A firm that rents spraying equipment to rice and vegetable growers needs an electric multirotor drone that sprays crops where tractors can't go. Each unit passes from farm to farm. It rides in vans, is set up by people who first saw it that morning, lands badly, gets soaked in chemicals and is hosed down. One person must ready and stow it without tools or loose parts. The firm's own bench must be able to replace crash-damaged parts.

If the radio link drops, it must stop spraying, fly home and land. If one drive stops, the rest must have enough lift to come down.

It is a middle-priced product. The maker has a general metal and plastics shop, with suppliers for casting, moulding, forging, printing, welding, springs, rubber and electronics, and the usual catalogues.

It must use what the firm already stocks:
- lithium-polymer packs of 22.2 V and 16 Ah, 195 x 80 x 65 mm, 1.95 kg each, for a 44.4 V supply
- flat-fan spray tips with a 15 mm flange, 0.8 L/min at 3 bar

| Target | Value |
|---|---|
| Liquid carried | 10 L, 10 kg |
| Take-off mass, full (legal class) | at most 25 kg |
| Flight on one charge | 0.18 h |
| Spray output | at least 1.4 L/min |
| Swath | at least 3 m |
| Dripping after shut-off | none |
| Stowed, propellers on | within a 1,700 mm circle, 800 mm high |
| Landing, full | 0.5 m/s down with 1 m/s drift, no lasting damage |
| Parking slope, full or empty | 10 degrees |
| Yearly volume | 200 |

The designer's answer:

**What has to be lifted, and what hits the ground**

The liquid weighs 10 kg. I budget 14 kg for the machine with its packs, so 24 kg at take-off. With parts, wires and hoses added up, I estimate nearer 15.9 kg, so I size for 25.9 kg, or 254 N. A bad landing brings ½ × 25.9 × (0.5² + 1²) = 16 J into the legs and the hub.

**Six rotors, so that one may stop**

Four large rotors would be simpler and no wider, but a machine with four can't balance when one stops. Eight need two more sets of motor, controller and arm. With six, the rotor opposite a dead one idles and four remain.

The motors stand on a 1,400 mm circle, 700 mm apart. Propellers of 610 mm leave 90 mm between tips. Each gives 80 N at 5,500 rpm, so six give 480 N, 1.9 times the weight. Four give 320 N.

Hover takes 42 N a rotor, at 80 × (4,000 / 5,500)², so about 4,000 rpm. That takes at most 2.2 × 42 / 80 = 1.2 N m, against the motor's 1.4 N m rating. Full throttle takes up to 2.2 N m, which is 33 A at 0.068 N m/A. The 60 A controllers are limited to that current. The propellers are driven directly, without gears.

**Getting two metres into a van**

Open, the machine spans 2 × (700 + 305) = 2,010 mm, so the arms must fold. Folded down, an arm with a nozzle would reach 601 mm below a joint that stands 521 mm over the ground. Folded up, even a plain arm would end at 950 mm. So all six fold sideways, the same way round, about upright pins 305 mm from the centre. The blades are first turned across their arms. Their tips then reach 743 mm from the centre, a circle of about 1,490 mm.

**A joint that closes face on face**

The arms are 30 x 1 mm tube of 6061-T6. Carbon tube of about the same weight would be half as stiff again, but aluminium is cheaper, and it dents visibly where carbon can crack inside. At the hub clamp, full thrust bends the tube with 80 N × 0.521 m = 42 N m, or 65 MPa on 639 mm³.

At the fold, a fork and a tongue meet face to face. A latch on the pin would load the pin and work loose. Instead, a sleeve acts as a union nut: its collar bears behind the fork and its M40 x 1.5 thread draws in the tongue. Six turns free it. A circlip keeps it on the arm, and slid forward again it catches the folded tongue.

The fold carries 80 × 0.395 = 32 N m. With a lever of 19 mm to the edge of the face, that asks for about 1.7 kN of pull just to stop it tipping open. To keep full ring faces shut right across would take 32 N m × 969 mm² / 5,340 mm³ = 5.8 kN, but the hinge's pockets cut away one side of these, so the pull they need has to be worked out. A hand-tight sleeve may start with less, so it needs a grip or a captive lever that gives this pull by hand, and the joint needs a load test. Faces that part in flight can let the sleeve unscrew, so each one also needs a captive catch that closes only when it is screwed home. The thread pulls tight at no fixed angle, so how the catch can hold at any angle has to be worked out. Fork and tongue are 7075-T6, turned and milled. The fork is weakest at the circlip's groove, where 36 N m on 813 mm³ gives 44 MPa without counting the tube inside. Tongue and sleeve are hard anodised against galling.

**A hub between thrust and landing**

A moulded shell would need a large tool for 200 hubs a year. Two laser-cut 6061 plates, 40 mm apart, need none. Milled clamps between them hold each arm at two collars 80 mm apart, so the arm's moment becomes a pair of forces of 525 to 605 N.

The upper plate is 2 mm thick. The lower one is 3 mm, because the legs hang on it. I estimate 185 MPa beside the leg sockets in the specified landing, against a yield of 240.

**Legs that also carry the tank and pump**

Four straight legs would need a separate frame for the pump. Two 16 x 1.5 mm tubes, each bent to a W, give four rounded feet and a raised middle for the pump tray. All bends have one radius, 48 mm, so one bending tool makes them. Pressed-end braces tie the tubes together.

The feet touch 187 mm in front of and behind the centre. Even with the centre of gravity at 600 mm, the machine would tip only at atan(187 / 600) = 17 degrees.

The tank sits centrally, so the balance hardly shifts as it empties. Its upright band and cone hold about 7.2 + 3.3 = 10.5 L, since the floor rises under the filler. The cone falls at 32 degrees, so it drains on a slope. Rotomoulded HDPE suits 200 a year and gives both threaded necks in one piece. Four moulded saddles on the legs hold the cone, and rubber buffers under the hub press it down.

**Spray from the ends of two arms**

One tip gives 0.8 L/min, which is too little. Two give 1.6 L/min and empty the tank in about six minutes. A separate boom would need its own fold, so each nozzle hangs on a stainless lance under an arm, 887 mm out. Silicone bushes carry the lance. I estimate that it swings at 25 Hz, half the speed of the slowest hovering rotor.

A diaphragm pump of 3.2 L/min has a bypass set to 3.7 bar. In each nozzle a spring presses a ball on its seat with 0.96 N. On a seat circle of 13.3 mm² that opens at 0.7 bar, which leaves about 3 bar at the tip.

**Current through a folding arm**

The two packs are in series, through a 200 A fuse; six motors at 33 A take 198 A. Phase wires run inside the arms. They lie coiled in the inner tube, with slack for the fold, and cross it in a spiral guard over rounded edges. The motor socket at their end, 12.3 mm across, passes the joint's 15 mm bore. The 8 mm delivery hoses climb two legs and are tied under the nozzle arms, and hang clear of the sleeve at each fold.

**Building and mending it**

The lower plate gets its sockets, board and controllers. The finished arms are laid in and the upper plate closes the hub. Motors and lances follow. The undercarriage is built apart, with tank and pump, and goes in as a unit. Avionics, packs and propellers come last.

For service, four leg screws, the pump's plug, the delivery hoses and some cable ties release the whole undercarriage. A broken outer arm comes off at the fold, once its pin is driven out, its motor unplugged and any hose released. An inner tube costs more work, because the upper plate must come off.

**Check against the brief**

None of the changes asked for in this text is in the model that follows. Its release waits for all of them; only the saving of weight may fall away, if the buyer takes less liquid.

- Liquid: met, about 10.5 L to the top.
- Take-off mass: missed with a full tank, at an estimated 25.9 kg. Where the limit applies, it must fly with less than 9 L, which would leave only 0.1 kg for the added parts; weighing the finished machine sets the amount. The tank has no level mark and needs one there. To carry 10 L, it must lose 0.9 kg and the weight of those parts: will the buyer pay for that, or take less liquid?
- Flight: 16 Ah × 0.8 / 70 A = 0.18 h, with no reserve beyond the fifth left in the packs. The current is an estimate, to be tested.
- Output: 1.6 L/min by calculation, or 1.5 if the valve balls lift fully against their springs. Hose losses and the bypass valve's tolerance aren't in that, so it is to be measured.
- Swath: the nozzles are 1,774 mm apart and the fans widen it; to be tested.
- Dripping: to be tested. About 1 mL stays below each valve ball; if it runs out, the valve must sit nearer the tip.
- Stowed size: met, 1,490 mm across with the blades parked, about 1,640 mm if one swings outward, and 706 mm high.
- Landing: to be tested; the lower plate is the weak spot.
- Slope: met, 17 degrees.
- One drive stopped: lift met, 320 N against 254 N. Each of the four motors then gives up to 2.2 × 64 / 80 = 1.8 N m, above its rating, so the machine must land at once. They can't hold a heading: while they keep the machine level, their torques cancel, and the idling rotor can turn it only one way. So the flight controller must be able to land it as it turns, which has to be worked out and tested.
- Lost link: the flight controller has this function; to be tested.
- Supply and tips: met, two stock packs in series and two stock tips.
- Stowing without tools or loose parts: tools met only once the fold's sleeves have their grip or captive lever, loose parts missed. The filler cap has no tether, so it is loose while the tank is filled, and needs one that lets it turn and leaves its breather free. The blades have no holders, so they can swing and strike each other in the van. A cracked blade can break in flight, so each arm needs a captive blade holder. How to keep that clear of the propeller, even if someone forgets to stow it, has to be worked out. Whether one newcomer can ready, lift and stow the 15.9 kg machine is to be tried.
- Chemicals and washing: missed. The hub is open at its sides. The speed controllers are sealed, and both boards are varnished after soldering, all but their sockets. The packs, the fuse, the plugs, the flight controller and both receivers still need covers that withstand hosing; their shape has to be worked out, then tested, also for cooling. The tank's gaskets and the tip seals are EPDM, which swells in oil-based sprays, so they must change to FKM, as in the valves.
- Bench repair: met, with the inner tubes slow to change. Each tube is bonded to its half of the fold, so the two are replaced together.
- Volume: only the tank and the saddles need moulds of their own.
- Price: not costed.

One trade-off remains: with the packs in series, a fault in either ends the flight. Their joint voltage alone would hide a weak pack: at a limit of 42 V, one could sink to 18.6 V while the other still gave 23.4 V. So a thin wire runs from the fuse between the packs to the supply board, which reports twice the weaker pack's voltage. If that pack stays under 21 V for two seconds, the flight controller stops the pump and lands the machine where it is. It must also hold it inside a boundary so far from people that an unpowered fall can't reach them; that distance has to be worked out.

design.py (build123d, millimetres) builds the pieces and their assembly, and ends with product, the parts list, where each made piece names the folder of its shop programs. Its other words: bodies: what moves as one, the first standing still; joins: how the copies of a body hold; joints: a tree, each at 0 in the pose drawn; stops: copies that meet at the end of a range; springs: their two ends; cables: drawn only; order: each copy with the way it comes from, and how far; show: about six seconds of the product at work; carries: the load of its use; yearly: how many are made in a year; spec: the ratings, loads, sizes and flows of such a product; drives: what moves each axis; tools: tool points with their payload; balances: it walks, flies, swims or balances. Part 1 of 4:

FILE: design.py
"""Six-rotor crop sprayer: 1,400 mm motor circle, 10 L tank, folding arms, two nozzles."""

import math

from build123d import *


# ---- Airframe. x runs along the two nozzle arms, the filler is at the front (-y).
ARMS = 6
ARM_STEP = 360 / ARMS
ARM_Z = 521  # arm axes over the ground
MOTOR_R = 700
NOZZLE_ARMS = (0, 3)
TAP_PITCH = {3: 0.5, 4: 0.7}
M3_CLEAR, M4_CLEAR = 3.4, 4.5
LEAD_IN, PRESS = 0.5, 0.02
EDGE_BREAK = 0.3  # milled on both sides of the hub plates and the pump tray; smaller sheet pieces are tumbled

# ---- Hub: two plates with the arm clamps between them
HUB_D, HUB_GAP = 380, 40
PLATE_T = 2
LOWER_PLATE_T = 3  # it takes the legs' moments when the machine lands with drift
HUB_FLOOR, HUB_ROOF = ARM_Z - HUB_GAP / 2, ARM_Z + HUB_GAP / 2
HUB_UNDER, DECK = HUB_FLOOR - LOWER_PLATE_T, HUB_ROOF + PLATE_T
HUB_CLAMPS = (95, 175)  # along the arm
STANDOFF_R, STANDOFF_ANGLE, STANDOFF_D = 180, 11, 8  # one to each side of an arm
WINDOW_R, WINDOW = 152, (36, 76, 10)  # lightening windows between the arms
WINDOW_ANGLES = (30, 150, 210, 330)
LOWER_WINDOW = (56, 30, 10)  # lightening windows under the arms
CENTRE_HOLE_D, OPENING_D = 64, 120  # the power board lifts out through the upper one
BRIDGE, BRIDGE_WINDOW, BRIDGE_SCREWS = (56, 136, 6), (30, 36, 6), (42, 124)  # carries the flight controller
CLINCH_HOLE = 4.25
SCALLOP_R, SCALLOP_FILLET = 54, 10  # room for fingers round the filler cap
GROMMET_FLANGE = 2
SIGNAL_GROMMET, SIGNAL_GROMMET_AT = (20, 15, 24), (0, 81)  # hole, bore, flange
WIRE_GROMMET, FLOOR_GROMMET = (16, 12, 19), (20, 15, 25)  # the plug of the pump's lead passes both
MAIN_X, MAIN_Y, FEED_AT, PUMP_LEAD_AT = 35, -6, (42, 8), (122, 35)  # where wires pass the deck

# ---- Arms
TUBE_D = 30
TUBE_WALL = 1  # aluminium of about the weight of 30 x 1.5 carbon tube, with two thirds of its stiffness
TUBE_BORE = TUBE_D - 2 * TUBE_WALL
TUBE_START, TUBE_END, TUBE_CHAMFER = 80, 734, 0.3
CLAMP_W, CLAMP_T, CLAMP_SPLIT, CLAMP_SCREWS, CLAMP_CORNER = 44, 8, 1, 37, 1
CLAMP_BORE = TUBE_D + 0.1  # slides along the tube until its screws close the slit
CLAMP_PIN = (3, 10, 0.6)  # diameter, length, wall: ISO 8752 spring pins through clamp and tube fix each rotor's radius and stand its axis upright
ROOT_R, ROOT_L = sum(HUB_CLAMPS) / 2, HUB_CLAMPS[1] - HUB_CLAMPS[0] + CLAMP_T
ROOT_WEB, ROOT_FILLET, ROOT_HOLE_D, ROOT_HOLES = 3, 7.5, 22, 32  # the web hands the arm's moment to the two plates
BUSH_BORE, BUSH_LIP, BUSH_DEEP = 12, 2, 6  # rubber bush in the tube ends
MT60_D, MT60_PLUG_L, MT60_SOCKET_L = 12.3, 9, 14  # round motor connector, which passes the fold's bore

# ---- Fold. z runs out along the arm from the joint face, x up along the pin
# The sleeve is a union nut: its collar bears behind the fork's barrel and its thread draws the tongue in, face on face.
# Unscrewed and slid back, it frees the arm to fold sideways. Slid forward again, its rim enters the groove behind the
# tongue's eye and keeps the arm folded. Sleeve and tongue are hard anodised all over, so that thread and collar don't gall.
FOLD_R, FOLD_ANGLE = 305, 90
LOCK_D, LOCK_PITCH, LOCK_CORE, LOCK_FROM, LOCK_TO = 40, 1.5, 38.4, 11, 21  # M40 x 1.5, on the tongue
LOCK_PLAY = 0.2  # the sleeve's thread is cut so much over size, as room for the hard coat on both threads
BARREL_PLAY, COLLAR_PLAY = 0.2, 0.1
BARREL_D = LOCK_CORE - BARREL_PLAY  # the crests of the sleeve's thread pass over it
FOLD_BORE, SOCKET_BORE, SOCKET_D = 15, 30.1, 34
MOUTH_R, MOUTH_FROM, MOUTH_ARC, MOUTH_RUN_OUT = 2, -20, 220, 1.5  # the bore's edge is rounded where the wires lean on it
PIN_D, PIN_L, PIN_DROP, PIN_PLAY = 5, 20, 12, 0.1  # the play lets the faces seat, so that the pin carries nothing in flight
KNUCKLE_R, TONGUE_W, FORK_GAP = 5, 9, 9.1
FORK_RELIEF = BARREL_D / 2 - PIN_DROP  # the tongue's eye meets its floor at a right angle
TONGUE_RELIEF, RELIEF_TOP, RELIEF_CORNER = 8, -5, 2.6
FORK_END, FORK_SHOULDER, FORK_SEAT, SHOULDER_CHAMFER = -64, -14, -13, 0.4
TONGUE_END, TONGUE_SEAT = 42, 14
CATCH_D, CATCH_FROM = 31, 7.6  # the groove reaches to the thread
SLEEVE_D, SLEEVE_FROM, SLEEVE_TO, RIM_BORE, RIM_L, SLEEVE_TRAVEL = 44, -21, 24, 40.4, 4, 32
CATCH_TRAVEL = SLEEVE_TO + CATCH_D / 2 - PIN_DROP  # there the rim stands on the floor of the groove
CLIP_T, CLIP_GROOVE_D, CLIP_GROOVE_W = 1.5, 32.3, 1.6  # circlip DIN 471 for a 34 mm shaft, which ends the sleeve's travel
CLIP_Z = SLEEVE_FROM - SLEEVE_TRAVEL - CLIP_T
DRAG_Z, DRAG_GROOVE_D, DRAG_GROOVE_W = -18, 36.5, 2  # an O-ring in the collar keeps spray out, and drags so that the sleeve stays where it is left
DRAG_LEAD_D, DRAG_LEAD_L = 33, 1.5  # 18 degree lead-ins for the O-ring, at the fork's end and out of the circlip's groove; tumbling rounds their edges
THREAD_RELIEF = 3
FORK_RIVET, TONGUE_RIVET, RIVET_D, RIVET_HOLE, RIVET_GRIP = -59, 34, 3.2, 3.3, 3.2
INNER_TUBE_L = FOLD_R + FORK_SEAT - TUBE_START
OUTER_TUBE_L = TUBE_END - FOLD_R - TONGUE_SEAT

# ---- Motor: a bought 6215 outrunner. z runs up from the underside of its base
MOUNT_CLAMP = 24  # clamps to each side of the motor
MOUNT_CLAMPS = (MOTOR_R - MOUNT_CLAMP, MOTOR_R + MOUNT_CLAMP)
MOUNT_T, MOUNT_WAIST, MOUNT_HOLE = 5, 26, 20
MOTOR_Z = HUB_GAP / 2 + MOUNT_T
MOTOR_PCD, MOTOR_PILOT_D, MOTOR_PILOT_L = 34, 19.7, 2  # four M4 round a pilot
FOOT_D, FOOT_H, SKIRT_D, SKIRT_Z, SKIRT_T = 43, 7, 68, 14, 2.5
STEM_D, STEM_TOP, SHAFT_D, SHAFT_COLLAR_D, SHAFT_COLLAR_Z, SHAFT_TO, BEARING_PLAY = 27, 37, 10, 14, 3, 54, 0.05
STATOR_D, STATOR_H, STATOR_Z, TEETH, TOOTH_W, YOKE_D, COIL_OVER = 62, 15, 21, 24, 3, 38, 2.5
BELL_D, BELL_BORE, MAGNET_BORE, BELL_HUB_D = 70, 67, 63, 31
BELL_Z, BELL_HUB_Z, BELL_ROOF_Z, BELL_SEAM_Z, BELL_RIM_Z, BELL_TOP = 19, 38, 39.5, 42, 43.5, 46
VENTS, BELL_VENT, SKIRT_VENT, VENT_CORNER = 6, (17.5, 31, 6), (18.5, 31, 7), 3.2  # inner and outer radius, spoke
PROP_PCD, PROP_HUB_D, PROP_HUB_H, PROP_WASHER_D, PROP_WASHER_T = 22, 34, 12, 31, 2  # four M3
BLADE = [(12, 22, 9, 0), (20, 24, 9, 2), (42, 34, 7.5, 14), (75, 50, 6.5, 18), (115, 56, 5.5, 14), (170, 50, 4.5, 9.7), (230, 39, 3.2, 7.2), (280, 26, 2.2, 5.9), (305, 12, 1.2, 5.4)]  # radius, chord, thickness, angle: 24 x 7.2 inch
PROP_ANGLES = (-20, 0, 20, -30, -44, 50)  # from each arm

# ---- Landing gear: two tubes bent to a W
LEG_D, LEG_WALL, LEG_BEND = 16, 1.5, 48
LEG_X, LEG_Y, KNEE_Z, CROWN_Z = 125, 110, 277, 88
LEG_LEAN, LEG_SPLAY, LEG_RISE = 16, 29, 46
LEG_SOCKET_D, LEG_SOCKET_L, LEG_SOCKET_BORE, LEG_FLANGE_D, LEG_FLANGE_T, LEG_PCD = 26, 32, 16.1, 42, 6, 33
LEG_FLANGE_ANGLES = (45, 135, 240, 300)  # the socket fits one way only
LEG_FLOOR, LEG_DRAIN_D, LEG_PILOT_D, LEG_PILOT_L, LEG_PILOT_HOLE = 3, 4, 8, 1.8, 8.2  # the leg stands on the socket's floor
LEG_BOLT_DROP, CRUSH_SLEEVE = 19, (4.5, LEG_D, 0.5)  # screws across a leg clamp an ISO 13337 spring pin that grips in it
BRACE_D, BRACE_WALL, BRACE_FLAT, BRACE_EYE = 10, 1, 18, 9
BRACE_DRAIN_D, BRACE_DRAIN_AT = 2, 36  # lets the anodising bath out
CROSS_BRACE_Z, SIDE_BRACE_Z = 300, 318
CROWN_Y = LEG_Y + (KNEE_Z - CROWN_Z) * math.tan(math.radians(LEG_LEAN))
LOOP_DROP = (KNEE_Z - LEG_D / 2) / math.cos(math.radians(LEG_LEAN)) - LEG_BEND  # down the leaning plane to the centre of a foot's bend
LOOP_X = LEG_X + LOOP_DROP * math.tan(math.radians(LEG_SPLAY)) - LEG_BEND / math.cos(math.radians(LEG_SPLAY))
LOOP_Y = LEG_Y + (KNEE_Z - LEG_D / 2) * math.tan(math.radians(LEG_LEAN))  # of a foot's lowest point
WEEP_D, WEEP_ANGLE = 3, 45  # lets rain and wash water out of each foot; it points inward, clear of the ground
TRAY_W, TRAY_T, TRAY_LIP, TRAY_BEND, TRAY_OVER, TRAY_BOLT_X = 110, 1.5, 12, 2, 10, 38
TRAY_WINDOW_Y, TRAY_WINDOW = 112, (64, 62, 12)
TRAY_Z = CROWN_Z + LEG_D / 2

# ---- Tank. z runs down from its flat top
TANK_TOP, TANK_D, TANK_WALL = 470, 356, 3
TANK_BAND, TANK_DEEP, TANK_FLOOR_D = 80, 156, 110
TANK_SLOPE = (TANK_DEEP - TANK_BAND) / ((TANK_D - TANK_FLOOR_D) / 2)
TANK_TOP_R, TANK_BILGE_R, TANK_FLOOR_R, TANK_CORNER_R, LEG_NOTCH_R = 10, 14, 24, 20, 20
CROWN_D, CROWN_H = 220, 8  # stiffens the top
FILLER_Y, SPOUT_W = -228, 100
FILLER_D, FILLER_OPENING, SUMP_D, SUMP_OPENING = 70, 50, 50, 30
NECK_H, NECK_FILLET, NECK_LIP_R = 22, 3, 6  # both necks are moulded on, with their threads
NECK_PITCH, BEAD_H, BEAD_CREST, BEAD_FLANK, BEAD_ROUND, BEAD_PLAY = 4, 1.6, 1.2, 15, 0.7, 0.3  # a rounded trapezoid
BEAD_FROM, BEAD_START, BEAD_TURNS = 6, 45, 1.75  # height and angle at which it begins, so that both ends draw from the mould
# The tank's cone lies in four saddles on the legs, and four buffers under the hub press it into them
LEG_R = math.hypot(LEG_X, LEG_Y)
SADDLE_Z, SADDLE_PIN = 354, (4, 24, 0.5)  # an ISO 13337 spring pin through saddle and leg
SADDLE_W, SADDLE_BORE, SADDLE_FROM, SADDLE_TO, SADDLE_REACH, SADDLE_DRAFT = 24, 16.3, -12, 36, 52, 0.5
RAMP_T, NOSE_T, NOSE_W, NOSE_TO, NOSE_PLAY, SADDLE_WEB = 4, 4, 16, 34, 0.5, 3
BUFFER_AT, BUFFER_D, BUFFER_H, BUFFER_PLATE_T, BUFFER_NUT = 88, 15, 30, 1.5, 5  # squeezed by 2 mm, 40 N each
GASKET_T, GASKET_SET = 2, 1.6  # free and squeezed
CAP_DEEP, CAP_RELIEF = 19, 5  # inside both caps
CAP_CHAMFER = BEAD_H + 0.1  # both ends of a cap's thread are chamfered to below its root, so that they leave no feather edge
CAP_D, CAP_ROOF, VENT_THREAD, VENT_PITCH = 80, 5, 10, 1
SUMP_CAP_D, SUMP_CAP_ROOF = 60, 15
COCK_D, COCK_H, COCK_PLUG_D, COCK_WAY, COCK_LEVER, COCK_PEG_R, COCK_TURN = 20, 27, 12, 7, 32, 7.5, 90  # shuts off or drains the tank
PORT_D, PORT_PITCH, PORT_CORE, PORT_L = 13.16, 1.337, 11.8, 7  # G1/4

# ---- Pump: a diaphragm pump with a bypass valve, head to the front
PUMP_AXIS_H, PUMP_MOTOR_D, PUMP_FOOT_T = 32, 50, 4
PUMP_FEET = [(x, y) for y in (0, 45) for x in (-38, 38)]
PUMP_PORT = (40, -60, 40)
PUMP_SOCKET = (0, 72, 45)
PUMP_Z = TRAY_Z + TRAY_T
ELBOW_H, ELBOW_REACH, ELBOW_INSERT, BRANCH_PITCH = 17.5, 30, 20, 15
STRAINER_D, STRAINER_REACH, BOWL_D, BOWL_FROM, BOWL_THREAD_L, BOWL_TO, SCREEN_D = 26, 35, 30, 28, 8, 60, 14  # at the pump's inlet
SUCTION_D, HOSE_D = 12, 8

# ---- Lances and nozzles. The nozzle's z runs down from its top, s along its slanted valve
LANCE_D, LANCE_WALL, LANCE_BEND, LANCE_START = 10, 1, 30, 646
# Two soft bushes carry each lance: it swings at 25 Hz, damped, and half as fast as the slowest hovering rotor (50 Hz)
HOLDER_BORE, HOLDER_WALL, HOLDER_EAR_T, HOLDER_FILLET, BUSH_FLANGE_D, BUSH_FLANGE_T, GLUE_LINE = 16, 2.5, 5, 3.2, 19, 1.5, 0.05
HOLDER_R = HOLDER_BORE / 2 + HOLDER_WALL
LANCE_DROP = HUB_GAP / 2 + HOLDER_R
NOZZLE_R, NOZZLE_DROP = 887, 84
FITTING_H, FITTING_INSERT = 24, 21
UNION_D, UNION_L, UNION_INSERT = 15, 44, 20
HEAD_D, HEAD_H, NOZZLE_STEM_D, NOZZLE_L, VALVE_SLANT = 38, 30, 22, 86, 30
TIP_THREAD_D, TIP_PITCH, TIP_THREAD_L = 18, 1.5, 12
INLET_D, INLET_OFFSET, INLET_DEEP, OUTLET_D, OUTLET_DEEP = 3, 4.3, 25, 5, 54.5
PORT_DEEP, PORT_TAP = 13, 9
VALVE_Z = -28  # where the valve's axis crosses the nozzle's
VALVE_FACE, VALVE_FACE_D, VALVE_THREAD_D, VALVE_PITCH, VALVE_THREAD_TO = 14.5, 18, 10, 1, 5
RUN_OUT_D, RUN_OUT_DEEP = 10.6, 2.8  # room for the plain part of the plug
CHAMBER_D, CHAMBER_TO, SEAT_D, SEAT_TO = 9, -1, 3.5, -7.5
ORING_CORD, ORING_GROOVE_D, ORING_GROOVE_H = 1.5, 13.6, 1.15
BALL_D, BALL_LIFT = 8, 1.5
DRILL_POINT = 118
BALL_AT = CHAMBER_TO - CHAMBER_D / 2 / math.tan(math.radians(DRILL_POINT / 2)) + BALL_D / 2 / math.sin(math.radians(DRILL_POINT / 2))
SPRING_D, SPRING_WIRE, SPRING_COILS, SPRING_L, SPRING_FREE = 6, 0.5, 12, 16, 19.5  # opens at 0.7 bar
SPRING_AT = BALL_AT + math.sqrt(BALL_D**2 - (SPRING_D - 2 * SPRING_WIRE) ** 2) / 2
PLUG_BORE, PLUG_NOSE_D, PLUG_NECK_D, KNOB_D, KNOB_FROM, KNOB_TO = 6.2, 8.4, 17, 30, 26, 44
PLUG_NOSE = BALL_AT + BALL_LIFT + math.sqrt(BALL_D**2 - PLUG_BORE**2) / 2  # it stops the ball
TIP_FLANGE_D, TIP_FLANGE_T, TIP_D, TIP_L, TIP_SEAL_T = 15, 2, 12, 13, 1.5
TIP_CAP_D, TIP_CAP_H, TIP_CAP_ROOF, TIP_CAP_HOLE = 24, 16, 3, 12.3
ARM_TIES, LEG_TIES = (215, 385, 560), (412, 432)

# ---- Electrics
ESC_R, ESC = 100, (60, 34, 26)  # speed controllers, one between each two arms
ESC_SCREWS = (12, 48)
PHASE_Y, PHASE_Z, PHASE_PITCH, PHASE_PLUG_L = 5, 21, 4, 12
POST_H, POST_HOLE = 10, 3.2
PDB_D, PDB_T, PDB_POST_R, PDB_SOCKET_R = 112, 2, 47, 42  # distribution board
PDB_POST_ANGLES = (60, 120, 240, 300)
PDB_Z = HUB_FLOOR + POST_H
XT60_PITCH, XT60_W, XT60_H, XT60_L, XT60_PLUG_L = 7.2, 15.5, 8.4, 15, 9  # Amass XT60PW
XT30_PITCH, XT30_W, XT30_H, XT30_L, XT30_PLUG_L, FEED_SOCKET_H = 5, 10.2, 5.2, 13, 6, 9  # Amass XT30PW and XT30UPB
XT150_D, XT150_SOCKET_L, XT150_PLUG_L, XT150_NOSE_L = 12, 14, 16, 10  # Amass XT150, one for each pole
XT150_HOLE, XT60_HOLE, XT30_HOLE, XT30PW_HOLE = 6.5, 2.7, 1.8, 1.9
AUX_X, AUX, AUX_T, AUX_POSTS = 80, (60, 84), 1.6, (50, 74)  # supply and pump board
AUX_Z = DECK + POST_H
AUX_FEED, AUX_PUMP, AUX_SIGNAL = (XT30_L - AUX[0] / 2, 12), (AUX[0] / 2 - XT30_L, 14), (8, 38.5)  # its sockets
FC, DAMPER, DAMPERS = (50, 82, 16), (14, 3), (32, 60)  # flight controller
FC_Z = DECK + PLATE_T + DAMPER[1]
SERVO_PLUG, SERVO_PITCH, SERVO_COUNT = (2.5, 12, 8), 5.08, 7
SIDE_PLUG, SIDE_PLUG_Y, SIDE_SOCKET_L = (6, 11, 5), 24, 6  # JST GH, 6 poles
RECEIVER_X, RECEIVER, JACK_X, JACK_Z, JACK_L = -76, (27, 48, 13), 7, 8, 6
AERIAL_R, AERIAL_ANGLES, AERIAL_LEAN, AERIAL_D, AERIAL_L = 180, (150, 330), 45, 5, 80  # on the rim, clear of metal and at right angles to each other
AERIAL_FOOT, AERIAL_SCREWS = (10, 22, 6), 14
BATTERY, BATTERY_X = (80, 195, 65), 50
BATTERY_TRAY, TRAY_POST_H, TRAY_POST_D = (212, 206, 10), 25, 6
TRAY_POSTS = [(x, y) for x in (-99, 99) for y in (-72, 72)] + [(0, -97), (0, 97)]
BATTERY_TRAY_Z = DECK + TRAY_POST_H
BATTERY_WINDOW, PAD_T = (52, 64, 10), 2
BATTERY_Z = BATTERY_TRAY_Z + PLATE_T + PAD_T
STRAP_Y, STRAP_W, STRAP_T, STRAP_SLOT = 55, 20, 1.2, (4, 24)
SOCKET_X, SOCKET_Y, SOCKET, SOCKET_EARS, POLE_PITCH, PLUG_L = 28, -136, (28, 22, 16), 38, 12, 20  # battery sockets
FUSE_Y, FUSE_HOLDER, FUSE_EARS, FUSE_STUDS = -81, (50, 22, 20), 59, 30  # ISO 8820-5 SF30 (MIDI)
MAST_Y, MAST_D, MAST_WALL, MAST_L = 165, 8, 1, 142
MAST_LEAD_D, MAST_TIES = 3, (55, 100)
MAST_FLANGE_D, MAST_FLANGE_T, MAST_HUB_D, MAST_HUB_H, MAST_PCD, MAST_BORE, MAST_WAY = 34, 3, 13, 16, 25, 8.1, 5
MAST_PILOT_D, MAST_PILOT_L = 7.8, 3  # locates the flange
GPS_D, GPS_H, LAMP_Z, LAMP_H = 50, 15, 3.5, 3
GPS_Z = DECK + 2 * MAST_FLANGE_T + MAST_L

LOW = (Align.CENTER, Align.CENTER, Align.MIN)
HIGH = (Align.CENTER, Align.CENTER, Align.MAX)


def polar(radius, angle):
    return radius * math.cos(math.radians(angle)), radius * math.sin(math.radians(angle))


def bolt_circle(diameter, count, start=45):
    return [polar(diameter / 2, start + 360 * k / count) for k in range(count)]


def corners(x, y):
    return [(x, y), (-x, y), (-x, -y), (x, -y)]


def half_section(points):
    """A closed outline of (diameter, z) points, to be revolved about z."""
    with BuildSketch(Plane.XZ) as section:
        with BuildLine():
            Polyline(*[(d / 2, z) for d, z in points], close=True)
        make_face()
    return section.sketch


def drill_point(d):
    return d / 2 / math.tan(math.radians(DRILL_POINT / 2))


def drilled(d, depth):
    """The room that a twist drill leaves, from z = 0 down."""
    with BuildPart() as hole:
        revolve(half_section([(0, 0), (d, 0), (d, -depth), (0, -depth - drill_point(d))]), axis=Axis.Z)
    return hole.part


def thread(male, d, pitch, start, end):
    return {"male": male, "d": d, "pitch": pitch, "from": list(start), "to": list(end)}


def tapped(d, spots, z0, z1):
    return [thread(False, d, TAP_PITCH[d], (x, y, z0), (x, y, z1)) for x, y in spots]


# ---- Hole patterns that several pieces share
ARM_ANGLES = [k * ARM_STEP for k in range(ARMS)]
BAY_ANGLES = [a + ARM_STEP / 2 for a in ARM_ANGLES]
CLAMP_HOLES = [tuple(Vector(r, side * CLAMP_SCREWS / 2).rotate(Axis.Z, a))[:2] for a in ARM_ANGLES for r in HUB_CLAMPS for side in (-1, 1)]
STANDOFFS = [polar(STANDOFF_R, a + side * STANDOFF_ANGLE) for a in ARM_ANGLES for side in (-1, 1)]
LEGS = corners(LEG_X, LEG_Y)
LEG_FLANGE_HOLES = [polar(LEG_PCD / 2, a) for a in LEG_FLANGE_ANGLES]
LEG_SCREWS = [(x - u, y - v) if y > 0 else (x + u, y + v) for x, y in LEGS for u, v in LEG_FLANGE_HOLES]
BUFFERS = corners(BUFFER_AT, BUFFER_AT)
AERIAL_HOLES = [tuple(Vector(AERIAL_R, side * AERIAL_SCREWS / 2).rotate(Axis.Z, a))[:2] for a in AERIAL_ANGLES for side in (-1, 1)]
ESC_HOLES = [polar(ESC_R + x, a) for a in BAY_ANGLES for x in ESC_SCREWS]
PDB_POSTS = [polar(PDB_POST_R, a) for a in PDB_POST_ANGLES]
AUX_HOLES = corners(AUX_POSTS[0] / 2, AUX_POSTS[1] / 2)
AUX_POSTS_AT = [(AUX_X + x, y) for x, y in AUX_HOLES]
BRIDGE_HOLES = corners(BRIDGE_SCREWS[0] / 2, BRIDGE_SCREWS[1] / 2)
FUSE_HOLES = [(side * FUSE_EARS / 2, FUSE_Y) for side in (1, -1)]
SOCKET_HOLES = [(x + e, SOCKET_Y) for x in (SOCKET_X, -SOCKET_X) for e in (-SOCKET_EARS / 2, SOCKET_EARS / 2)]
MAST_HOLES = bolt_circle(MAST_PCD, 3, 90)
MAST_SCREWS = [(x, MAST_Y + y) for x, y in MAST_HOLES]
MOUNT_HOLES = corners(MOUNT_CLAMP, CLAMP_SCREWS / 2)
MOTOR_HOLES = bolt_circle(MOTOR_PCD, 4)
PROP_HOLES = bolt_circle(PROP_PCD, 4)
TRAY_BOLTS = corners(TRAY_BOLT_X, CROWN_Y)


# ---- Hub
def hub_outline():
    with BuildSketch() as outline:
        Circle(HUB_D / 2)
        with Locations((0, FILLER_Y)):
            Circle(SCALLOP_R, mode=Mode.SUBTRACT)
        fillet(outline.vertices().filter_by(lambda v: v.Y < -HUB_D / 4), SCALLOP_FILLET)
        with Locations(CLAMP_HOLES):
            Circle(M3_CLEAR / 2, mode=Mode.SUBTRACT)
        with Locations(STANDOFFS):
            Circle(M4_CLEAR / 2, mode=Mode.SUBTRACT)
    return outline.sketch


def make_lower_plate():
    with BuildPart() as plate:
        with BuildSketch():
            add(hub_outline())
            Circle(CENTRE_HOLE_D / 2, mode=Mode.SUBTRACT)
            with PolarLocations(ROOT_R, ARMS):
                RectangleRounded(*LOWER_WINDOW, mode=Mode.SUBTRACT)
            for spots, d in ((LEG_SCREWS + BUFFERS, M4_CLEAR), (LEGS, LEG_PILOT_HOLE), (ESC_HOLES + PDB_POSTS, M3_CLEAR), ([PUMP_LEAD_AT], FLOOR_GROMMET[0])):
                with Locations(spots):
                    Circle(d / 2, mode=Mode.SUBTRACT)
        extrude(amount=LOWER_PLATE_T)
    return plate.part


def make_upper_plate():
    with BuildPart() as plate:
        with BuildSketch():
            add(hub_outline())
            Circle(OPENING_D / 2, mode=Mode.SUBTRACT)
            with Locations([Location(polar(WINDOW_R, a), a) for a in WINDOW_ANGLES]):
                RectangleRounded(*WINDOW, mode=Mode.SUBTRACT)
            for spots, d in ((TRAY_POSTS + AUX_POSTS_AT + SOCKET_HOLES + MAST_SCREWS + AERIAL_HOLES, M3_CLEAR), (BRIDGE_HOLES + FUSE_HOLES, CLINCH_HOLE), ([PUMP_LEAD_AT], WIRE_GROMMET[0]), ([SIGNAL_GROMMET_AT], SIGNAL_GROMMET[0]), ([(0, MAST_Y)], MAST_D)):
                with Locations(spots):
                    Circle(d / 2, mode=Mode.SUBTRACT)
        extrude(amount=PLATE_T)
    return plate.part


def make_avionics_bridge():
    with BuildPart() as bridge:
        with BuildSketch():
            RectangleRounded(*BRIDGE)
            RectangleRounded(*BRIDGE_WINDOW, mode=Mode.SUBTRACT)
            with Locations(BRIDGE_HOLES):
                Circle(M3_CLEAR / 2, mode=Mode.SUBTRACT)
        extrude(amount=PLATE_T)
    return bridge.part


def make_battery_tray():
    with BuildPart() as tray:
        with BuildSketch():
            RectangleRounded(*BATTERY_TRAY)
            with Locations((BATTERY_X, 0), (-BATTERY_X, 0)):
                RectangleRounded(*BATTERY_WINDOW, mode=Mode.SUBTRACT)
                with GridLocations(BATTERY[0] + STRAP_SLOT[0], 2 * STRAP_Y, 2, 2):
                    SlotOverall(STRAP_SLOT[1] + STRAP_SLOT[0], STRAP_SLOT[0], rotation=90, mode=Mode.SUBTRACT)
            with Locations(TRAY_POSTS):
                Circle(M3_CLEAR / 2, mode=Mode.SUBTRACT)
        extrude(amount=PLATE_T)
    return tray.part


def make_battery_pad():
    with BuildPart() as pad:
        with BuildSketch():
            RectangleRounded(BATTERY[0] - 2, BATTERY[1] - 5, 6)
            RectangleRounded(*BATTERY_WINDOW, mode=Mode.SUBTRACT)
        extrude(amount=PAD_T)
    return pad.part


def round_edges(part, d):
    return part.edges().filter_by(GeomType.CIRCLE).filter_by(lambda e: abs(e.radius - d / 2) < 0.001)


def arm_clamp_outline():
    with BuildSketch() as outline:
        RectangleRounded(CLAMP_W, HUB_GAP, CLAMP_CORNER)
    return outline.sketch


def make_arm_clamp():
    """It is slit on its +x side: the tube runs along z, the screws and the pin along y."""
    with BuildPart() as clamp:
        extrude(arm_clamp_outline(), amount=CLAMP_T / 2, both=True)
        Hole(CLAMP_BORE / 2)
        chamfer(round_edges(clamp, CLAMP_BORE), LEAD_IN)
        Box(CLAMP_W, CLAMP_SPLIT, CLAMP_T, align=(Align.MIN, Align.CENTER, Align.CENTER), mode=Mode.SUBTRACT)
        with Locations(Plane.XZ):
            with GridLocations(CLAMP_SCREWS, 0, 2, 1):
                Hole(M3_CLEAR / 2)
            Cylinder(CLAMP_PIN[0] / 2, HUB_GAP, align=HIGH, mode=Mode.SUBTRACT)
    return clamp.part


def holder_outline():
    """A bar that lies under an arm clamp, with a boss round the lance."""
    with BuildSketch() as outline:
        with Locations((0, HOLDER_R)):
            RectangleRounded(CLAMP_W, HOLDER_EAR_T, CLAMP_CORNER, align=(Align.CENTER, Align.MAX))
        Rectangle(2 * HOLDER_R, HOLDER_R, align=(Align.CENTER, Align.MIN))
        Circle(HOLDER_R)
        fillet(outline.vertices().filter_by(lambda v: abs(abs(v.X) - HOLDER_R) + abs(v.Y - HOLDER_R + HOLDER_EAR_T) < 0.01), HOLDER_FILLET)
    return outline.sketch


def make_lance_holder():
    with BuildPart() as holder:
        extrude(holder_outline(), amount=CLAMP_T / 2, both=True)
        Hole(HOLDER_BORE / 2)
        chamfer(round_edges(holder, HOLDER_BORE), LEAD_IN)
        with Locations(Plane.XZ):
            with GridLocations(CLAMP_SCREWS, 0, 2, 1):
                Hole(M3_CLEAR / 2)
    return holder.part


def root_plan():
    """The root clamp seen from above, with the arm along x: two collars and the web between them."""
    with BuildSketch() as plan:
        RectangleRounded(ROOT_L, CLAMP_W, CLAMP_CORNER)
        with Locations((0, ROOT_WEB - CLAMP_W / 2)):
            RectangleRounded(ROOT_L - 2 * CLAMP_T, 2 * CLAMP_W, ROOT_FILLET, align=(Align.CENTER, Align.MIN), mode=Mode.SUBTRACT)
    return plan.sketch


ROOT_SCREWS = corners((ROOT_L - CLAMP_T) / 2, CLAMP_SCREWS / 2)
ROOT_PIN = (HUB_CLAMPS[0] - ROOT_R, 0)  # in the inner collar, where the tube is hardly bent


def make_root_clamp():
    with BuildPart() as clamp:
        extrude(root_plan(), amount=HUB_GAP / 2, both=True)
        with Locations(Plane.YZ):
            Hole(CLAMP_BORE / 2)
        chamfer(round_edges(clamp, CLAMP_BORE).sort_by(Axis.X)[-1], LEAD_IN)  # the tube comes in from +x
        Box(ROOT_L, CLAMP_W, CLAMP_SPLIT, align=(Align.CENTER, Align.MIN, Align.CENTER), mode=Mode.SUBTRACT)
        with Locations(ROOT_SCREWS):
            Hole(M3_CLEAR / 2)
        with Locations(ROOT_PIN):
            Cylinder(CLAMP_PIN[0] / 2, HUB_GAP, align=LOW, mode=Mode.SUBTRACT)
        with Locations(Plane.XZ):
            with GridLocations(ROOT_HOLES, 0, 2, 1):
                Hole(ROOT_HOLE_D / 2)
    return clamp.part


# ---- Arms and folds
def arm_tube(length, rivet_z, pins):
    """The holes for the fold's rivets and for the clamps' pins lie in one plane; +x is up."""
    with BuildPart() as tube:
        Cylinder(TUBE_D / 2, length, align=LOW)
        chamfer(tube.edges().filter_by(GeomType.CIRCLE), TUBE_CHAMFER)
        Hole(TUBE_BORE / 2)
        with Locations(Plane.YZ.shift_origin((0, 0, rivet_z))):
            Hole(RIVET_HOLE / 2)
        with Locations([Plane.YZ.shift_origin((0, 0, z)) for z in pins]):
            Cylinder(CLAMP_PIN[0] / 2, TUBE_D, align=LOW, mode=Mode.SUBTRACT)
    return tube.part


INNER_TUBE = (INNER_TUBE_L, INNER_TUBE_L + FORK_RIVET - FORK_SEAT, [HUB_CLAMPS[0] - TUBE_START])
OUTER_TUBE = (OUTER_TUBE_L, TONGUE_RIVET - TONGUE_SEAT, [r - FOLD_R - TONGUE_SEAT for r in MOUNT_CLAMPS])


def make_inner_tube():
    return arm_tube(*INNER_TUBE)


def make_outer_tube():
    return arm_tube(*OUTER_TUBE)


COLLAR_BORE, SLEEVE_THREAD_TO, SLEEVE_RELIEF_D = SOCKET_D + COLLAR_PLAY, SLEEVE_TO - RIM_L, LOCK_D + 0.6
FORK_OUTSIDE = [(DRAG_LEAD_D, FORK_END), (SOCKET_D, FORK_END + DRAG_LEAD_L), (SOCKET_D, FORK_SHOULDER), (BARREL_D - 2 * SHOULDER_CHAMFER, FORK_SHOULDER), (BARREL_D, FORK_SHOULDER + SHOULDER_CHAMFER), (BARREL_D, KNUCKLE_R)]
CLIP_RAMP = [(DRAG_LEAD_D, CLIP_Z + CLIP_GROOVE_W), (SOCKET_D, CLIP_Z + CLIP_GROOVE_W + DRAG_LEAD_L)]  # the other flank, on which the circlip bears, is square
FORK_INSIDE = [(SOCKET_BORE + 1, FORK_END), (SOCKET_BORE, FORK_END + LEAD_IN), (SOCKET_BORE, FORK_SEAT), (TUBE_BORE - 1, FORK_SEAT), (FOLD_BORE, FORK_SEAT + 4), (FOLD_BORE, KNUCKLE_R)]
TONGUE_OUTSIDE = [(SOCKET_D - 1, TONGUE_END), (SOCKET_D, TONGUE_END - 0.5), (SOCKET_D, LOCK_TO + 3), (LOCK_D, LOCK_TO), (LOCK_D, LOCK_FROM + 1), (LOCK_D - 2, LOCK_FROM), (CATCH_D, LOCK_FROM), (CATCH_D, CATCH_FROM), (BARREL_D, CATCH_FROM), (BARREL_D, -KNUCKLE_R)]
TONGUE_INSIDE = [(SOCKET_BORE + 1, TONGUE_END), (SOCKET_BORE, TONGUE_END - LEAD_IN), (SOCKET_BORE, TONGUE_SEAT), (TUBE_BORE - 1, TONGUE_SEAT), (FOLD_BORE, TONGUE_SEAT - 5), (FOLD_BORE, -KNUCKLE_R)]
SLEEVE_OUTSIDE = [(SLEEVE_D - 1, SLEEVE_TO), (SLEEVE_D, SLEEVE_TO - 0.5), (SLEEVE_D, SLEEVE_FROM + 2), (SLEEVE_D - 4, SLEEVE_FROM)]
SLEEVE_RIM = [(RIM_BORE + 1, SLEEVE_TO), (RIM_BORE, SLEEVE_TO - LEAD_IN), (RIM_BORE, SLEEVE_THREAD_TO)]
SLEEVE_THREAD = [(LOCK_D, SLEEVE_THREAD_TO), (LOCK_D, LOCK_FROM), (SLEEVE_RELIEF_D, LOCK_FROM), (SLEEVE_RELIEF_D, LOCK_FROM - THREAD_RELIEF), (LOCK_CORE, LOCK_FROM - THREAD_RELIEF)]
SLEEVE_COLLAR = [(LOCK_CORE, FORK_SHOULDER), (COLLAR_BORE + 2 * SHOULDER_CHAMFER, FORK_SHOULDER), (COLLAR_BORE, FORK_SHOULDER - SHOULDER_CHAMFER), (COLLAR_BORE, SLEEVE_FROM + LEAD_IN), (COLLAR_BORE + 1, SLEEVE_FROM)]


def knuckle(way, spans):
    """Eyes that stand out of the joint face toward way (+1 or -1), one for each (x from, x to)."""
    with BuildPart() as eyes:
        for start, end in spans:
            with BuildSketch(Plane.YZ.offset(start)) as side:
                with Locations((-BARREL_D / 2, 0)):
                    Rectangle(FORK_RELIEF + KNUCKLE_R, 2 * KNUCKLE_R, align=(Align.MIN, Align.CENTER))
                fillet(side.vertices().filter_by(lambda v: v.Y * way > 0), KNUCKLE_R - 0.001)
            extrude(amount=end - start)
    return eyes.part


def beyond_face(way, spans):
    """What is milled off the end of a barrel to leave its eyes."""
    with BuildPart() as waste:
        Box(2 * BARREL_D, 2 * BARREL_D, 2 * KNUCKLE_R, align=LOW if way > 0 else HIGH)
        add(knuckle(way, spans), mode=Mode.SUBTRACT)
    return waste.part


def relief(start, end, depth):
    """A pocket beside the cable bore, in which the other half's eye swings."""
    with BuildPart() as pocket:
        with BuildSketch():
            with Locations(((start + end) / 2, RELIEF_TOP - BARREL_D / 4)):
                RectangleRounded(end - start, BARREL_D / 2, RELIEF_CORNER)
        extrude(amount=depth)
    return pocket.part


MOUTH_PATH_R = FOLD_BORE / 2 - MOUTH_RUN_OUT


def mouth(way):
    """What rounds the edge of the cable bore, and runs out toward the reliefs."""
    with BuildSketch(Plane.XZ) as cove:
        Rectangle(MOUTH_RUN_OUT + MOUTH_R, MOUTH_R, align=(Align.MIN, Align.MAX if way > 0 else Align.MIN))
        with Locations((MOUTH_RUN_OUT + MOUTH_R, -way * MOUTH_R)):
            Circle(MOUTH_R, mode=Mode.SUBTRACT)
    with BuildPart() as run_out:
        revolve(cove.sketch, axis=Axis.Z)
    with BuildPart() as waste:
        revolve(Rot(0, 0, MOUTH_FROM) * Pos(MOUTH_PATH_R, 0, 0) * cove.sketch, axis=Axis.Z, revolution_arc=MOUTH_ARC)
        with PolarLocations(MOUTH_PATH_R, 2, MOUTH_FROM, MOUTH_ARC, endpoint=True):
            add(run_out.part)
    return waste.part


def ring_groove(inner, outer, z, wide):
    return half_section([(inner, z), (outer, z), (outer, z + wide), (inner, z + wide)])


FORK_RELIEFS = [(-BARREL_D, -PIN_L / 2), (-FORK_GAP / 2, FORK_GAP / 2), (PIN_L / 2, BARREL_D)]
TONGUE_RELIEFS = [(-BARREL_D, -TONGUE_W / 2), (TONGUE_W / 2, BARREL_D)]


def make_fold_fork():
    with BuildPart() as fork:
        revolve(half_section(FORK_OUTSIDE + FORK_INSIDE[::-1]), axis=Axis.Z)
        revolve(half_section([(SOCKET_D, CLIP_Z), (CLIP_GROOVE_D, CLIP_Z), (CLIP_GROOVE_D, CLIP_Z + CLIP_GROOVE_W), *CLIP_RAMP]), axis=Axis.Z, mode=Mode.SUBTRACT)
        add(beyond_face(1, [(-PIN_L / 2, -FORK_GAP / 2), (FORK_GAP / 2, PIN_L / 2)]), mode=Mode.SUBTRACT)
        for start, end in FORK_RELIEFS:
            add(relief(start, end, -FORK_RELIEF), mode=Mode.SUBTRACT)
        add(mouth(1), mode=Mode.SUBTRACT)
        with Locations(Plane.YZ.shift_origin((0, -PIN_DROP, 0))):
            Hole((PIN_D - PRESS) / 2)
        with Locations(Plane.YZ.shift_origin((0, 0, FORK_RIVET))):
            Hole(RIVET_HOLE / 2)
    return fork.part


def make_fold_tongue():
    with BuildPart() as tongue:
        revolve(half_section(TONGUE_OUTSIDE + TONGUE_INSIDE[::-1]), axis=Axis.Z)
        for start, end in TONGUE_RELIEFS:
            add(relief(start, end, TONGUE_RELIEF), mode=Mode.SUBTRACT)
        add(beyond_face(-1, [(-TONGUE_W / 2, TONGUE_W / 2)]), mode=Mode.SUBTRACT)
        add(mouth(-1), mode=Mode.SUBTRACT)
        with Locations(Plane.YZ.shift_origin((0, -PIN_DROP, 0))):
            Hole((PIN_D + PIN_PLAY) / 2)
        with Locations(Plane.YZ.shift_origin((0, 0, TONGUE_RIVET))):
            Hole(RIVET_HOLE / 2)
    return tongue.part


def make_lock_sleeve():
    with BuildPart() as sleeve:
        revolve(half_section(SLEEVE_OUTSIDE[::-1] + SLEEVE_RIM + SLEEVE_THREAD + SLEEVE_COLLAR), axis=Axis.Z)
        revolve(ring_groove(SOCKET_D, DRAG_GROOVE_D, DRAG_Z - DRAG_GROOVE_W / 2, DRAG_GROOVE_W), axis=Axis.Z, mode=Mode.SUBTRACT)
    return sleeve.part


# ---- Motors
def make_motor_plate():
    with BuildPart() as plate:
        with BuildSketch():
            RectangleRounded(2 * MOUNT_CLAMP + CLAMP_T + 2, CLAMP_W + 2, 4.5)
            with Locations((2 * MOUNT_CLAMP + 3, 0), (-2 * MOUNT_CLAMP - 3, 0)):
                Circle(MOUNT_WAIST, mode=Mode.SUBTRACT)
            Circle(MOUNT_HOLE / 2, mode=Mode.SUBTRACT)
            with Locations(MOTOR_HOLES):
                Circle(M4_CLEAR / 2, mode=Mode.SUBTRACT)
        extrude(amount=MOUNT_T)
        with Locations(MOUNT_HOLES):
            Hole(3 / 2)
    return plate.part


def vent(inner, outer, spoke):
    """One window between two spokes, about the x axis."""
    half = 180 / VENTS
    with BuildSketch() as window:
        Circle(outer)
        Circle(inner, mode=Mode.SUBTRACT)
        apex = spoke / 2 / math.sin(math.radians(half))
        x, y = polar(2 * outer, half)
        Polygon((apex, 0), (apex + x, -y), (apex + x, y), align=None, mode=Mode.INTERSECT)
        fillet(window.vertices().filter_by(lambda v: abs(v.Y) > 1), VENT_CORNER)
    return window.sketch


BASE_OUTSIDE = [(STEM_D, STEM_TOP), (STEM_D, SKIRT_Z + SKIRT_T), (SKIRT_D, SKIRT_Z + SKIRT_T), (SKIRT_D, SKIRT_Z), (STEM_D, SKIRT_Z), (STEM_D, FOOT_H), (FOOT_D, FOOT_H), (FOOT_D, 0.5), (FOOT_D - 1, 0), (MOTOR_PILOT_D, 0), (MOTOR_PILOT_D, LEAD_IN - MOTOR_PILOT_L), (MOTOR_PILOT_D - 1, -MOTOR_PILOT_L)]
BASE_INSIDE = [(SHAFT_COLLAR_D + 2, -MOTOR_PILOT_L), (SHAFT_COLLAR_D + 2, SHAFT_COLLAR_Z + BEARING_PLAY), (SHAFT_D + BEARING_PLAY, SHAFT_COLLAR_Z + BEARING_PLAY), (SHAFT_D + BEARING_PLAY, STEM_TOP)]


def make_motor_base():
    """The motor's fixed part: foot, bearing tube and stator."""
    with BuildPart() as base:
        revolve(half_section(BASE_OUTSIDE + BASE_INSIDE), axis=Axis.Z)
        with BuildSketch(Plane.XY.offset(SKIRT_Z)):
            with PolarLocations(0, VENTS):
                add(vent(*SKIRT_VENT))
        extrude(amount=SKIRT_T, mode=Mode.SUBTRACT)
        with Locations(MOTOR_HOLES):
            Cylinder(4 / 2, FOOT_H, align=LOW, mode=Mode.SUBTRACT)
        with BuildSketch(Plane.XY.offset(STATOR_Z)):
            Circle(STATOR_D / 2)
            Circle(STATOR_D / 2 - 1.5, mode=Mode.SUBTRACT)
            with PolarLocations(STATOR_D / 2, TEETH, start_angle=180 / TEETH):
                Rectangle(4, 2, mode=Mode.SUBTRACT)
            with PolarLocations((STATOR_D + YOKE_D) / 4 - 1, TEETH):
                Rectangle((STATOR_D - YOKE_D) / 2, TOOTH_W)
            Circle(YOKE_D / 2)
            Circle(STEM_D / 2, mode=Mode.SUBTRACT)
        extrude(amount=STATOR_H)
    return base.part


def make_stator_winding():
    inner, outer = YOKE_D / 2 + 1, STATOR_D / 2 - 2.5
    with BuildPart() as winding:
        with PolarLocations((inner + outer) / 2, TEETH):
            with Locations((0, 0, STATOR_H / 2)):
                Box(outer - inner, TOOTH_W + 2, STATOR_H + 2 * COIL_OVER)
                Box(outer - inner, TOOTH_W, STATOR_H, mode=Mode.SUBTRACT)
        revolve(half_section([(2 * inner + 1, -2), (2 * inner + 5, -2), (2 * inner + 5, -0.5), (2 * inner + 1, -0.5)]), axis=Axis.Z)  # leads from coil to coil
    return winding.part


BELL_SHAFT = [(0, SHAFT_COLLAR_Z / 2), (SHAFT_COLLAR_D, SHAFT_COLLAR_Z / 2), (SHAFT_COLLAR_D, SHAFT_COLLAR_Z), (SHAFT_D, SHAFT_COLLAR_Z), (SHAFT_D, STEM_TOP + BEARING_PLAY), (SHAFT_COLLAR_D, STEM_TOP + BEARING_PLAY), (SHAFT_COLLAR_D, BELL_HUB_Z)]
BELL_INSIDE = [(BELL_HUB_D, BELL_HUB_Z), (BELL_HUB_D, BELL_ROOF_Z), (BELL_BORE, BELL_ROOF_Z), (BELL_BORE, STATOR_Z + STATOR_H), (MAGNET_BORE, STATOR_Z + STATOR_H), (MAGNET_BORE, STATOR_Z), (BELL_BORE, STATOR_Z), (BELL_BORE, BELL_Z)]
BELL_OUTSIDE = [(BELL_D, BELL_Z), (BELL_D, BELL_SEAM_Z - 0.3), (BELL_D - 0.6, BELL_SEAM_Z), (BELL_D, BELL_SEAM_Z + 0.3), (BELL_D, BELL_RIM_Z - 0.5), (BELL_D - 1, BELL_RIM_Z), (BELL_HUB_D + 3, BELL_TOP - 1), (BELL_HUB_D + 1, BELL_TOP)]
BELL_PILOT = [(SHAFT_D - 0.05, BELL_TOP), (SHAFT_D - 0.05, SHAFT_TO - 0.8), (SHAFT_D - 1.65, SHAFT_TO), (0, SHAFT_TO)]


def make_motor_bell():
    """The motor's turning part: shaft, spoked cap and magnet ring, with a pilot for the propeller."""
    with BuildPart() as bell:
        revolve(half_section(BELL_SHAFT + BELL_INSIDE + BELL_OUTSIDE + BELL_PILOT), axis=Axis.Z)
        with BuildSketch(Plane.XY.offset(STEM_TOP)):
            with PolarLocations(0, VENTS):
                add(vent(*BELL_VENT))
        extrude(amount=BELL_TOP - STEM_TOP, mode=Mode.SUBTRACT)
        with Locations(PROP_HOLES):
            Hole(3 / 2)
    return bell.part


def make_prop_washer():
    with BuildPart() as washer:
        with BuildSketch():
            Circle(PROP_WASHER_D / 2)
            Circle(SHAFT_D / 2, mode=Mode.SUBTRACT)
            with Locations(PROP_HOLES):
                Circle(M3_CLEAR / 2, mode=Mode.SUBTRACT)
        extrude(amount=PROP_WASHER_T)
    return washer.part


def propeller(hand):
    """Two blades on a hub; hand is 1 for one that turns anticlockwise, seen from above."""
    with BuildPart() as blade:
        for radius, chord, thick, angle in BLADE:
            camber = min(radius / 75, 1) * 0.3 * thick
            foil = [(0.42, 0), (0.33, 0.33), (0.1, 0.5), (-0.25, 0.36), (-0.58, 0.06), (-0.58, -0.06), (-0.25, -0.36), (0.1, -0.5), (0.33, -0.33)]
            points = [Vector(hand * u * chord, v * thick + camber * (1 - (2 * u + 0.16) ** 2)).rotate(Axis.Z, hand * angle) for u, v in foil]
            with BuildSketch(Plane.YZ.offset(radius).shift_origin((radius, 0, PROP_HUB_H / 2))):
                with BuildLine():
                    Spline(*points[5:], *points[:5])
                    Line(points[4], points[5])
                make_face()
        loft()
    with BuildPart() as prop:
        Cylinder(PROP_HUB_D / 2, PROP_HUB_H, align=LOW)
        with PolarLocations(0, 2):
            add(blade.part)
        Hole(SHAFT_D / 2)
        with Locations(PROP_HOLES):
            Hole(M3_CLEAR / 2)
    return prop.part


def make_propeller_cw():
    return propeller(-1)


def make_propeller_ccw():
    return propeller(1)


# ---- Landing gear
def leg_corners():
    """The corners of the front frame's centre line, from its left top end to its right one."""
    lean, splay, rise = (math.radians(a) for a in (LEG_LEAN, LEG_SPLAY, LEG_RISE))
    crown = (KNEE_Z - CROWN_Z) / math.cos(lean)
    crown_x = LOOP_X - LEG_BEND / math.sin(rise) - (LOOP_DROP - crown) / math.tan(rise)
    tip = (LEG_X - crown_x + crown / math.tan(rise)) / (1 / math.tan(rise) - math.tan(splay))
    right = [(LEG_X, -LEG_Y, HUB_UNDER - LEG_FLOOR)] + [(x, -LEG_Y - s * math.sin(lean), KNEE_Z - s * math.cos(lean)) for x, s in ((LEG_X, 0), (LEG_X + tip * math.tan(splay), tip), (crown_x, crown))]
    return [(-x, y, z) for x, y, z in right] + right[::-1]


def bent_tube(points, d, wall, radius):
    with BuildPart() as tube:
        with BuildLine():
            FilletPolyline(*points, radius=radius)
        with BuildSketch(Plane(points[0], z_dir=Vector(points[1]) - Vector(points[0]))):
            Circle(d / 2)
            Circle(d / 2 - wall, mode=Mode.SUBTRACT)
        sweep()
    return tube.part


LEG_HOLES = [  # centre, direction, diameter
    ((side * x, y, z), way, d)
    for side in (-1, 1)
    for x, y, z, way, d in (
        (LEG_X, -LEG_Y, HUB_UNDER - LEG_BOLT_DROP, (0, 1, 0), M4_CLEAR),
        (LEG_X, -LEG_Y, SADDLE_Z, (-side * LEG_Y / LEG_R, -LEG_X / LEG_R, 0), SADDLE_PIN[0]),
        (LEG_X, -LEG_Y, CROSS_BRACE_Z, (0, 1, 0), CRUSH_SLEEVE[0]),
        (LEG_X, -LEG_Y, SIDE_BRACE_Z, (-side, 0, 0), CRUSH_SLEEVE[0]),
        (TRAY_BOLT_X, -CROWN_Y, CROWN_Z, (0, 0, -1), CRUSH_SLEEVE[0]),
    )
]
WEEP_HOLES = [((side * LOOP_X, -LOOP_Y, LEG_D / 2), (0, *polar(1, WEEP_ANGLE - 90))) for side in (-1, 1)]  # centre, way out


def make_leg_frame():
    with BuildPart() as frame:
        add(bent_tube(leg_corners(), LEG_D, LEG_WALL, LEG_BEND))
        for at, way, d in LEG_HOLES:
            with Locations(Plane(at, z_dir=way)):
                Cylinder(d / 2, LEG_D + 2, mode=Mode.SUBTRACT)
        with Locations([Plane(at, z_dir=way) for at, way in WEEP_HOLES]):
            Cylinder(WEEP_D / 2, LEG_D, align=LOW, mode=Mode.SUBTRACT)
    return frame.part


LEG_SOCKET_OUTSIDE = [(LEG_SOCKET_D - 2, -LEG_SOCKET_L), (LEG_SOCKET_D, 1 - LEG_SOCKET_L), (LEG_SOCKET_D, -LEG_FLANGE_T), (LEG_FLANGE_D - 1, -LEG_FLANGE_T), (LEG_FLANGE_D, 0.5 - LEG_FLANGE_T), (LEG_FLANGE_D, 0)]
LEG_SOCKET_PILOT = [(LEG_PILOT_D - 1, LEG_PILOT_L), (LEG_PILOT_D, LEG_PILOT_L - LEAD_IN), (LEG_PILOT_D, 0)]
LEG_SOCKET_INSIDE = [(LEG_SOCKET_BORE + 2, -LEG_SOCKET_L), (LEG_SOCKET_BORE, 1 - LEG_SOCKET_L), (LEG_SOCKET_BORE, -LEG_FLOOR), (LEG_DRAIN_D, -LEG_FLOOR), (LEG_DRAIN_D, LEG_PILOT_L)]

def make_leg_socket():
    with BuildPart() as socket:
        revolve(half_section(LEG_SOCKET_OUTSIDE + LEG_SOCKET_PILOT[::-1] + LEG_SOCKET_INSIDE[::-1]), axis=Axis.Z)
        with Locations(LEG_FLANGE_HOLES):
            Hole(4 / 2, LEG_FLANGE_T)
        with Locations(Plane.XZ.shift_origin((0, 0, -LEG_BOLT_DROP))):
            Cylinder(M4_CLEAR / 2, LEG_SOCKET_D, align=LOW, mode=Mode.SUBTRACT)
            Cylinder(4 / 2, LEG_SOCKET_D, align=HIGH, mode=Mode.SUBTRACT)
    return socket.part


def brace_section(x, wide, high):
    """A tube's outline across x: round, or pressed to a slot."""
    with BuildSketch(Plane.YZ.offset(x)) as section:
        with BuildLine():
            u, v = polar(wide / 2, 45) if wide == high else ((wide - high) / 2, high / 2)
            for side in (1, -1):
                ThreePointArc((side * u, -side * v), (side * wide / 2, 0), (side * u, side * v))
                if wide == high:
                    ThreePointArc((side * u, side * v), (0, side * high / 2), (-side * u, side * v))
                else:
                    Line((side * u, side * v), (-side * u, side * v))
        make_face()
    return section.sketch


def brace(span):
    """A tube along x with both ends pressed flat; span lies between its holes."""
    end, wide, bore = span / 2 + BRACE_EYE, math.pi * (BRACE_D - BRACE_WALL) / 2 + BRACE_WALL, BRACE_D - 2 * BRACE_WALL
    flat = end - BRACE_FLAT
    full = flat - 1.2 * BRACE_D
    outside = [(full, BRACE_D, BRACE_D), (flat, wide, 2 * BRACE_WALL), (end, wide, 2 * BRACE_WALL)]
    inside = [(full, bore, bore), (flat - 0.3, wide - 2 * BRACE_WALL - 0.2, 0.2)]
    with BuildPart() as tube:
        for rows, mode in ((outside, Mode.ADD), (inside, Mode.SUBTRACT)):
            loft([brace_section(-x, w, h) for x, w, h in rows[::-1]] + [brace_section(*row) for row in rows], ruled=True, mode=mode)
        with GridLocations(span, 0, 2, 1):
            Hole(M3_CLEAR / 2)
        with GridLocations(2 * (end - BRACE_DRAIN_AT), 0, 2, 1):
            Hole(BRACE_DRAIN_D / 2)
    return tube.part


def make_cross_brace():
    return brace(2 * LEG_X)


def make_side_brace():
    return brace(2 * LEG_Y)


TRAY_L = round(2 * (CROWN_Y + TRAY_OVER))


def make_pump_tray():
    with BuildPart() as tray:
        with BuildSketch(Plane.XZ):
            RectangleRounded(TRAY_W, 4 * TRAY_LIP, TRAY_BEND + TRAY_T, align=(Align.CENTER, Align.MIN))
            with Locations((0, TRAY_T)):
                RectangleRounded(TRAY_W - 2 * TRAY_T, 4 * TRAY_LIP, TRAY_BEND, align=(Align.CENTER, Align.MIN), mode=Mode.SUBTRACT)
            Rectangle(2 * TRAY_W, 2 * TRAY_LIP, mode=Mode.INTERSECT)
        extrude(amount=TRAY_L / 2, both=True)
        with BuildSketch():
            with Locations((0, TRAY_WINDOW_Y), (0, -TRAY_WINDOW_Y)):
                RectangleRounded(*TRAY_WINDOW)
            with Locations(TRAY_BOLTS):
                Circle(M3_CLEAR / 2)
            with Locations(PUMP_FEET):
                Circle(M4_CLEAR / 2)
        extrude(amount=TRAY_T, mode=Mode.SUBTRACT)
    return tray.part


# ---- Tank
NECKS = [(Location((0, FILLER_Y, 0)), FILLER_D, FILLER_OPENING), (Location((0, 0, -TANK_DEEP), (180, 0, 0)), SUMP_D, SUMP_OPENING)]


def bead(d, turns, play=0):
    """The thread round a neck of diameter d or, with play, its groove in the cap; it rises from z = 0."""
    crest, root, slope = d / 2 + BEAD_H + play, d / 2 - 0.2, math.tan(math.radians(BEAD_FLANK))
    narrow = (BEAD_CREST + play) / 2
    wide = narrow + (crest - root) * slope
    with BuildPart() as helix:
        with BuildLine():
            Helix(NECK_PITCH, turns * NECK_PITCH, d / 2)
        with BuildSketch(Plane.XZ) as section:
            Polygon((root, -wide), (crest, -narrow), (crest, narrow), (root, wide), align=None)
            if not play:
                fillet(section.vertices().group_by(Axis.X)[-1], BEAD_ROUND)
        sweep(is_frenet=True)
    return helix.part


def neck(d, inset):
    """A neck along z as it is moulded: closed, with a round lip, a blend at its foot and its thread outside."""
    radius, blend = d / 2 - inset, NECK_FILLET + inset
    with BuildPart() as stub:
        with BuildSketch(Plane.XZ) as section:
            with Locations((0, -inset)):
                Rectangle(radius, NECK_H, align=Align.MIN)
                Rectangle(radius + blend, blend, align=Align.MIN)
            with Locations((radius + blend, NECK_FILLET)):
                Circle(blend, mode=Mode.SUBTRACT)
            fillet(section.vertices().group_by(Axis.Y)[-1].sort_by(Axis.X)[-1], NECK_LIP_R - inset)
        revolve(axis=Axis.Z)
        if not inset:
            with Locations(Location((0, 0, BEAD_FROM), BEAD_START)):
                add(bead(d, BEAD_TURNS))
    return stub.part
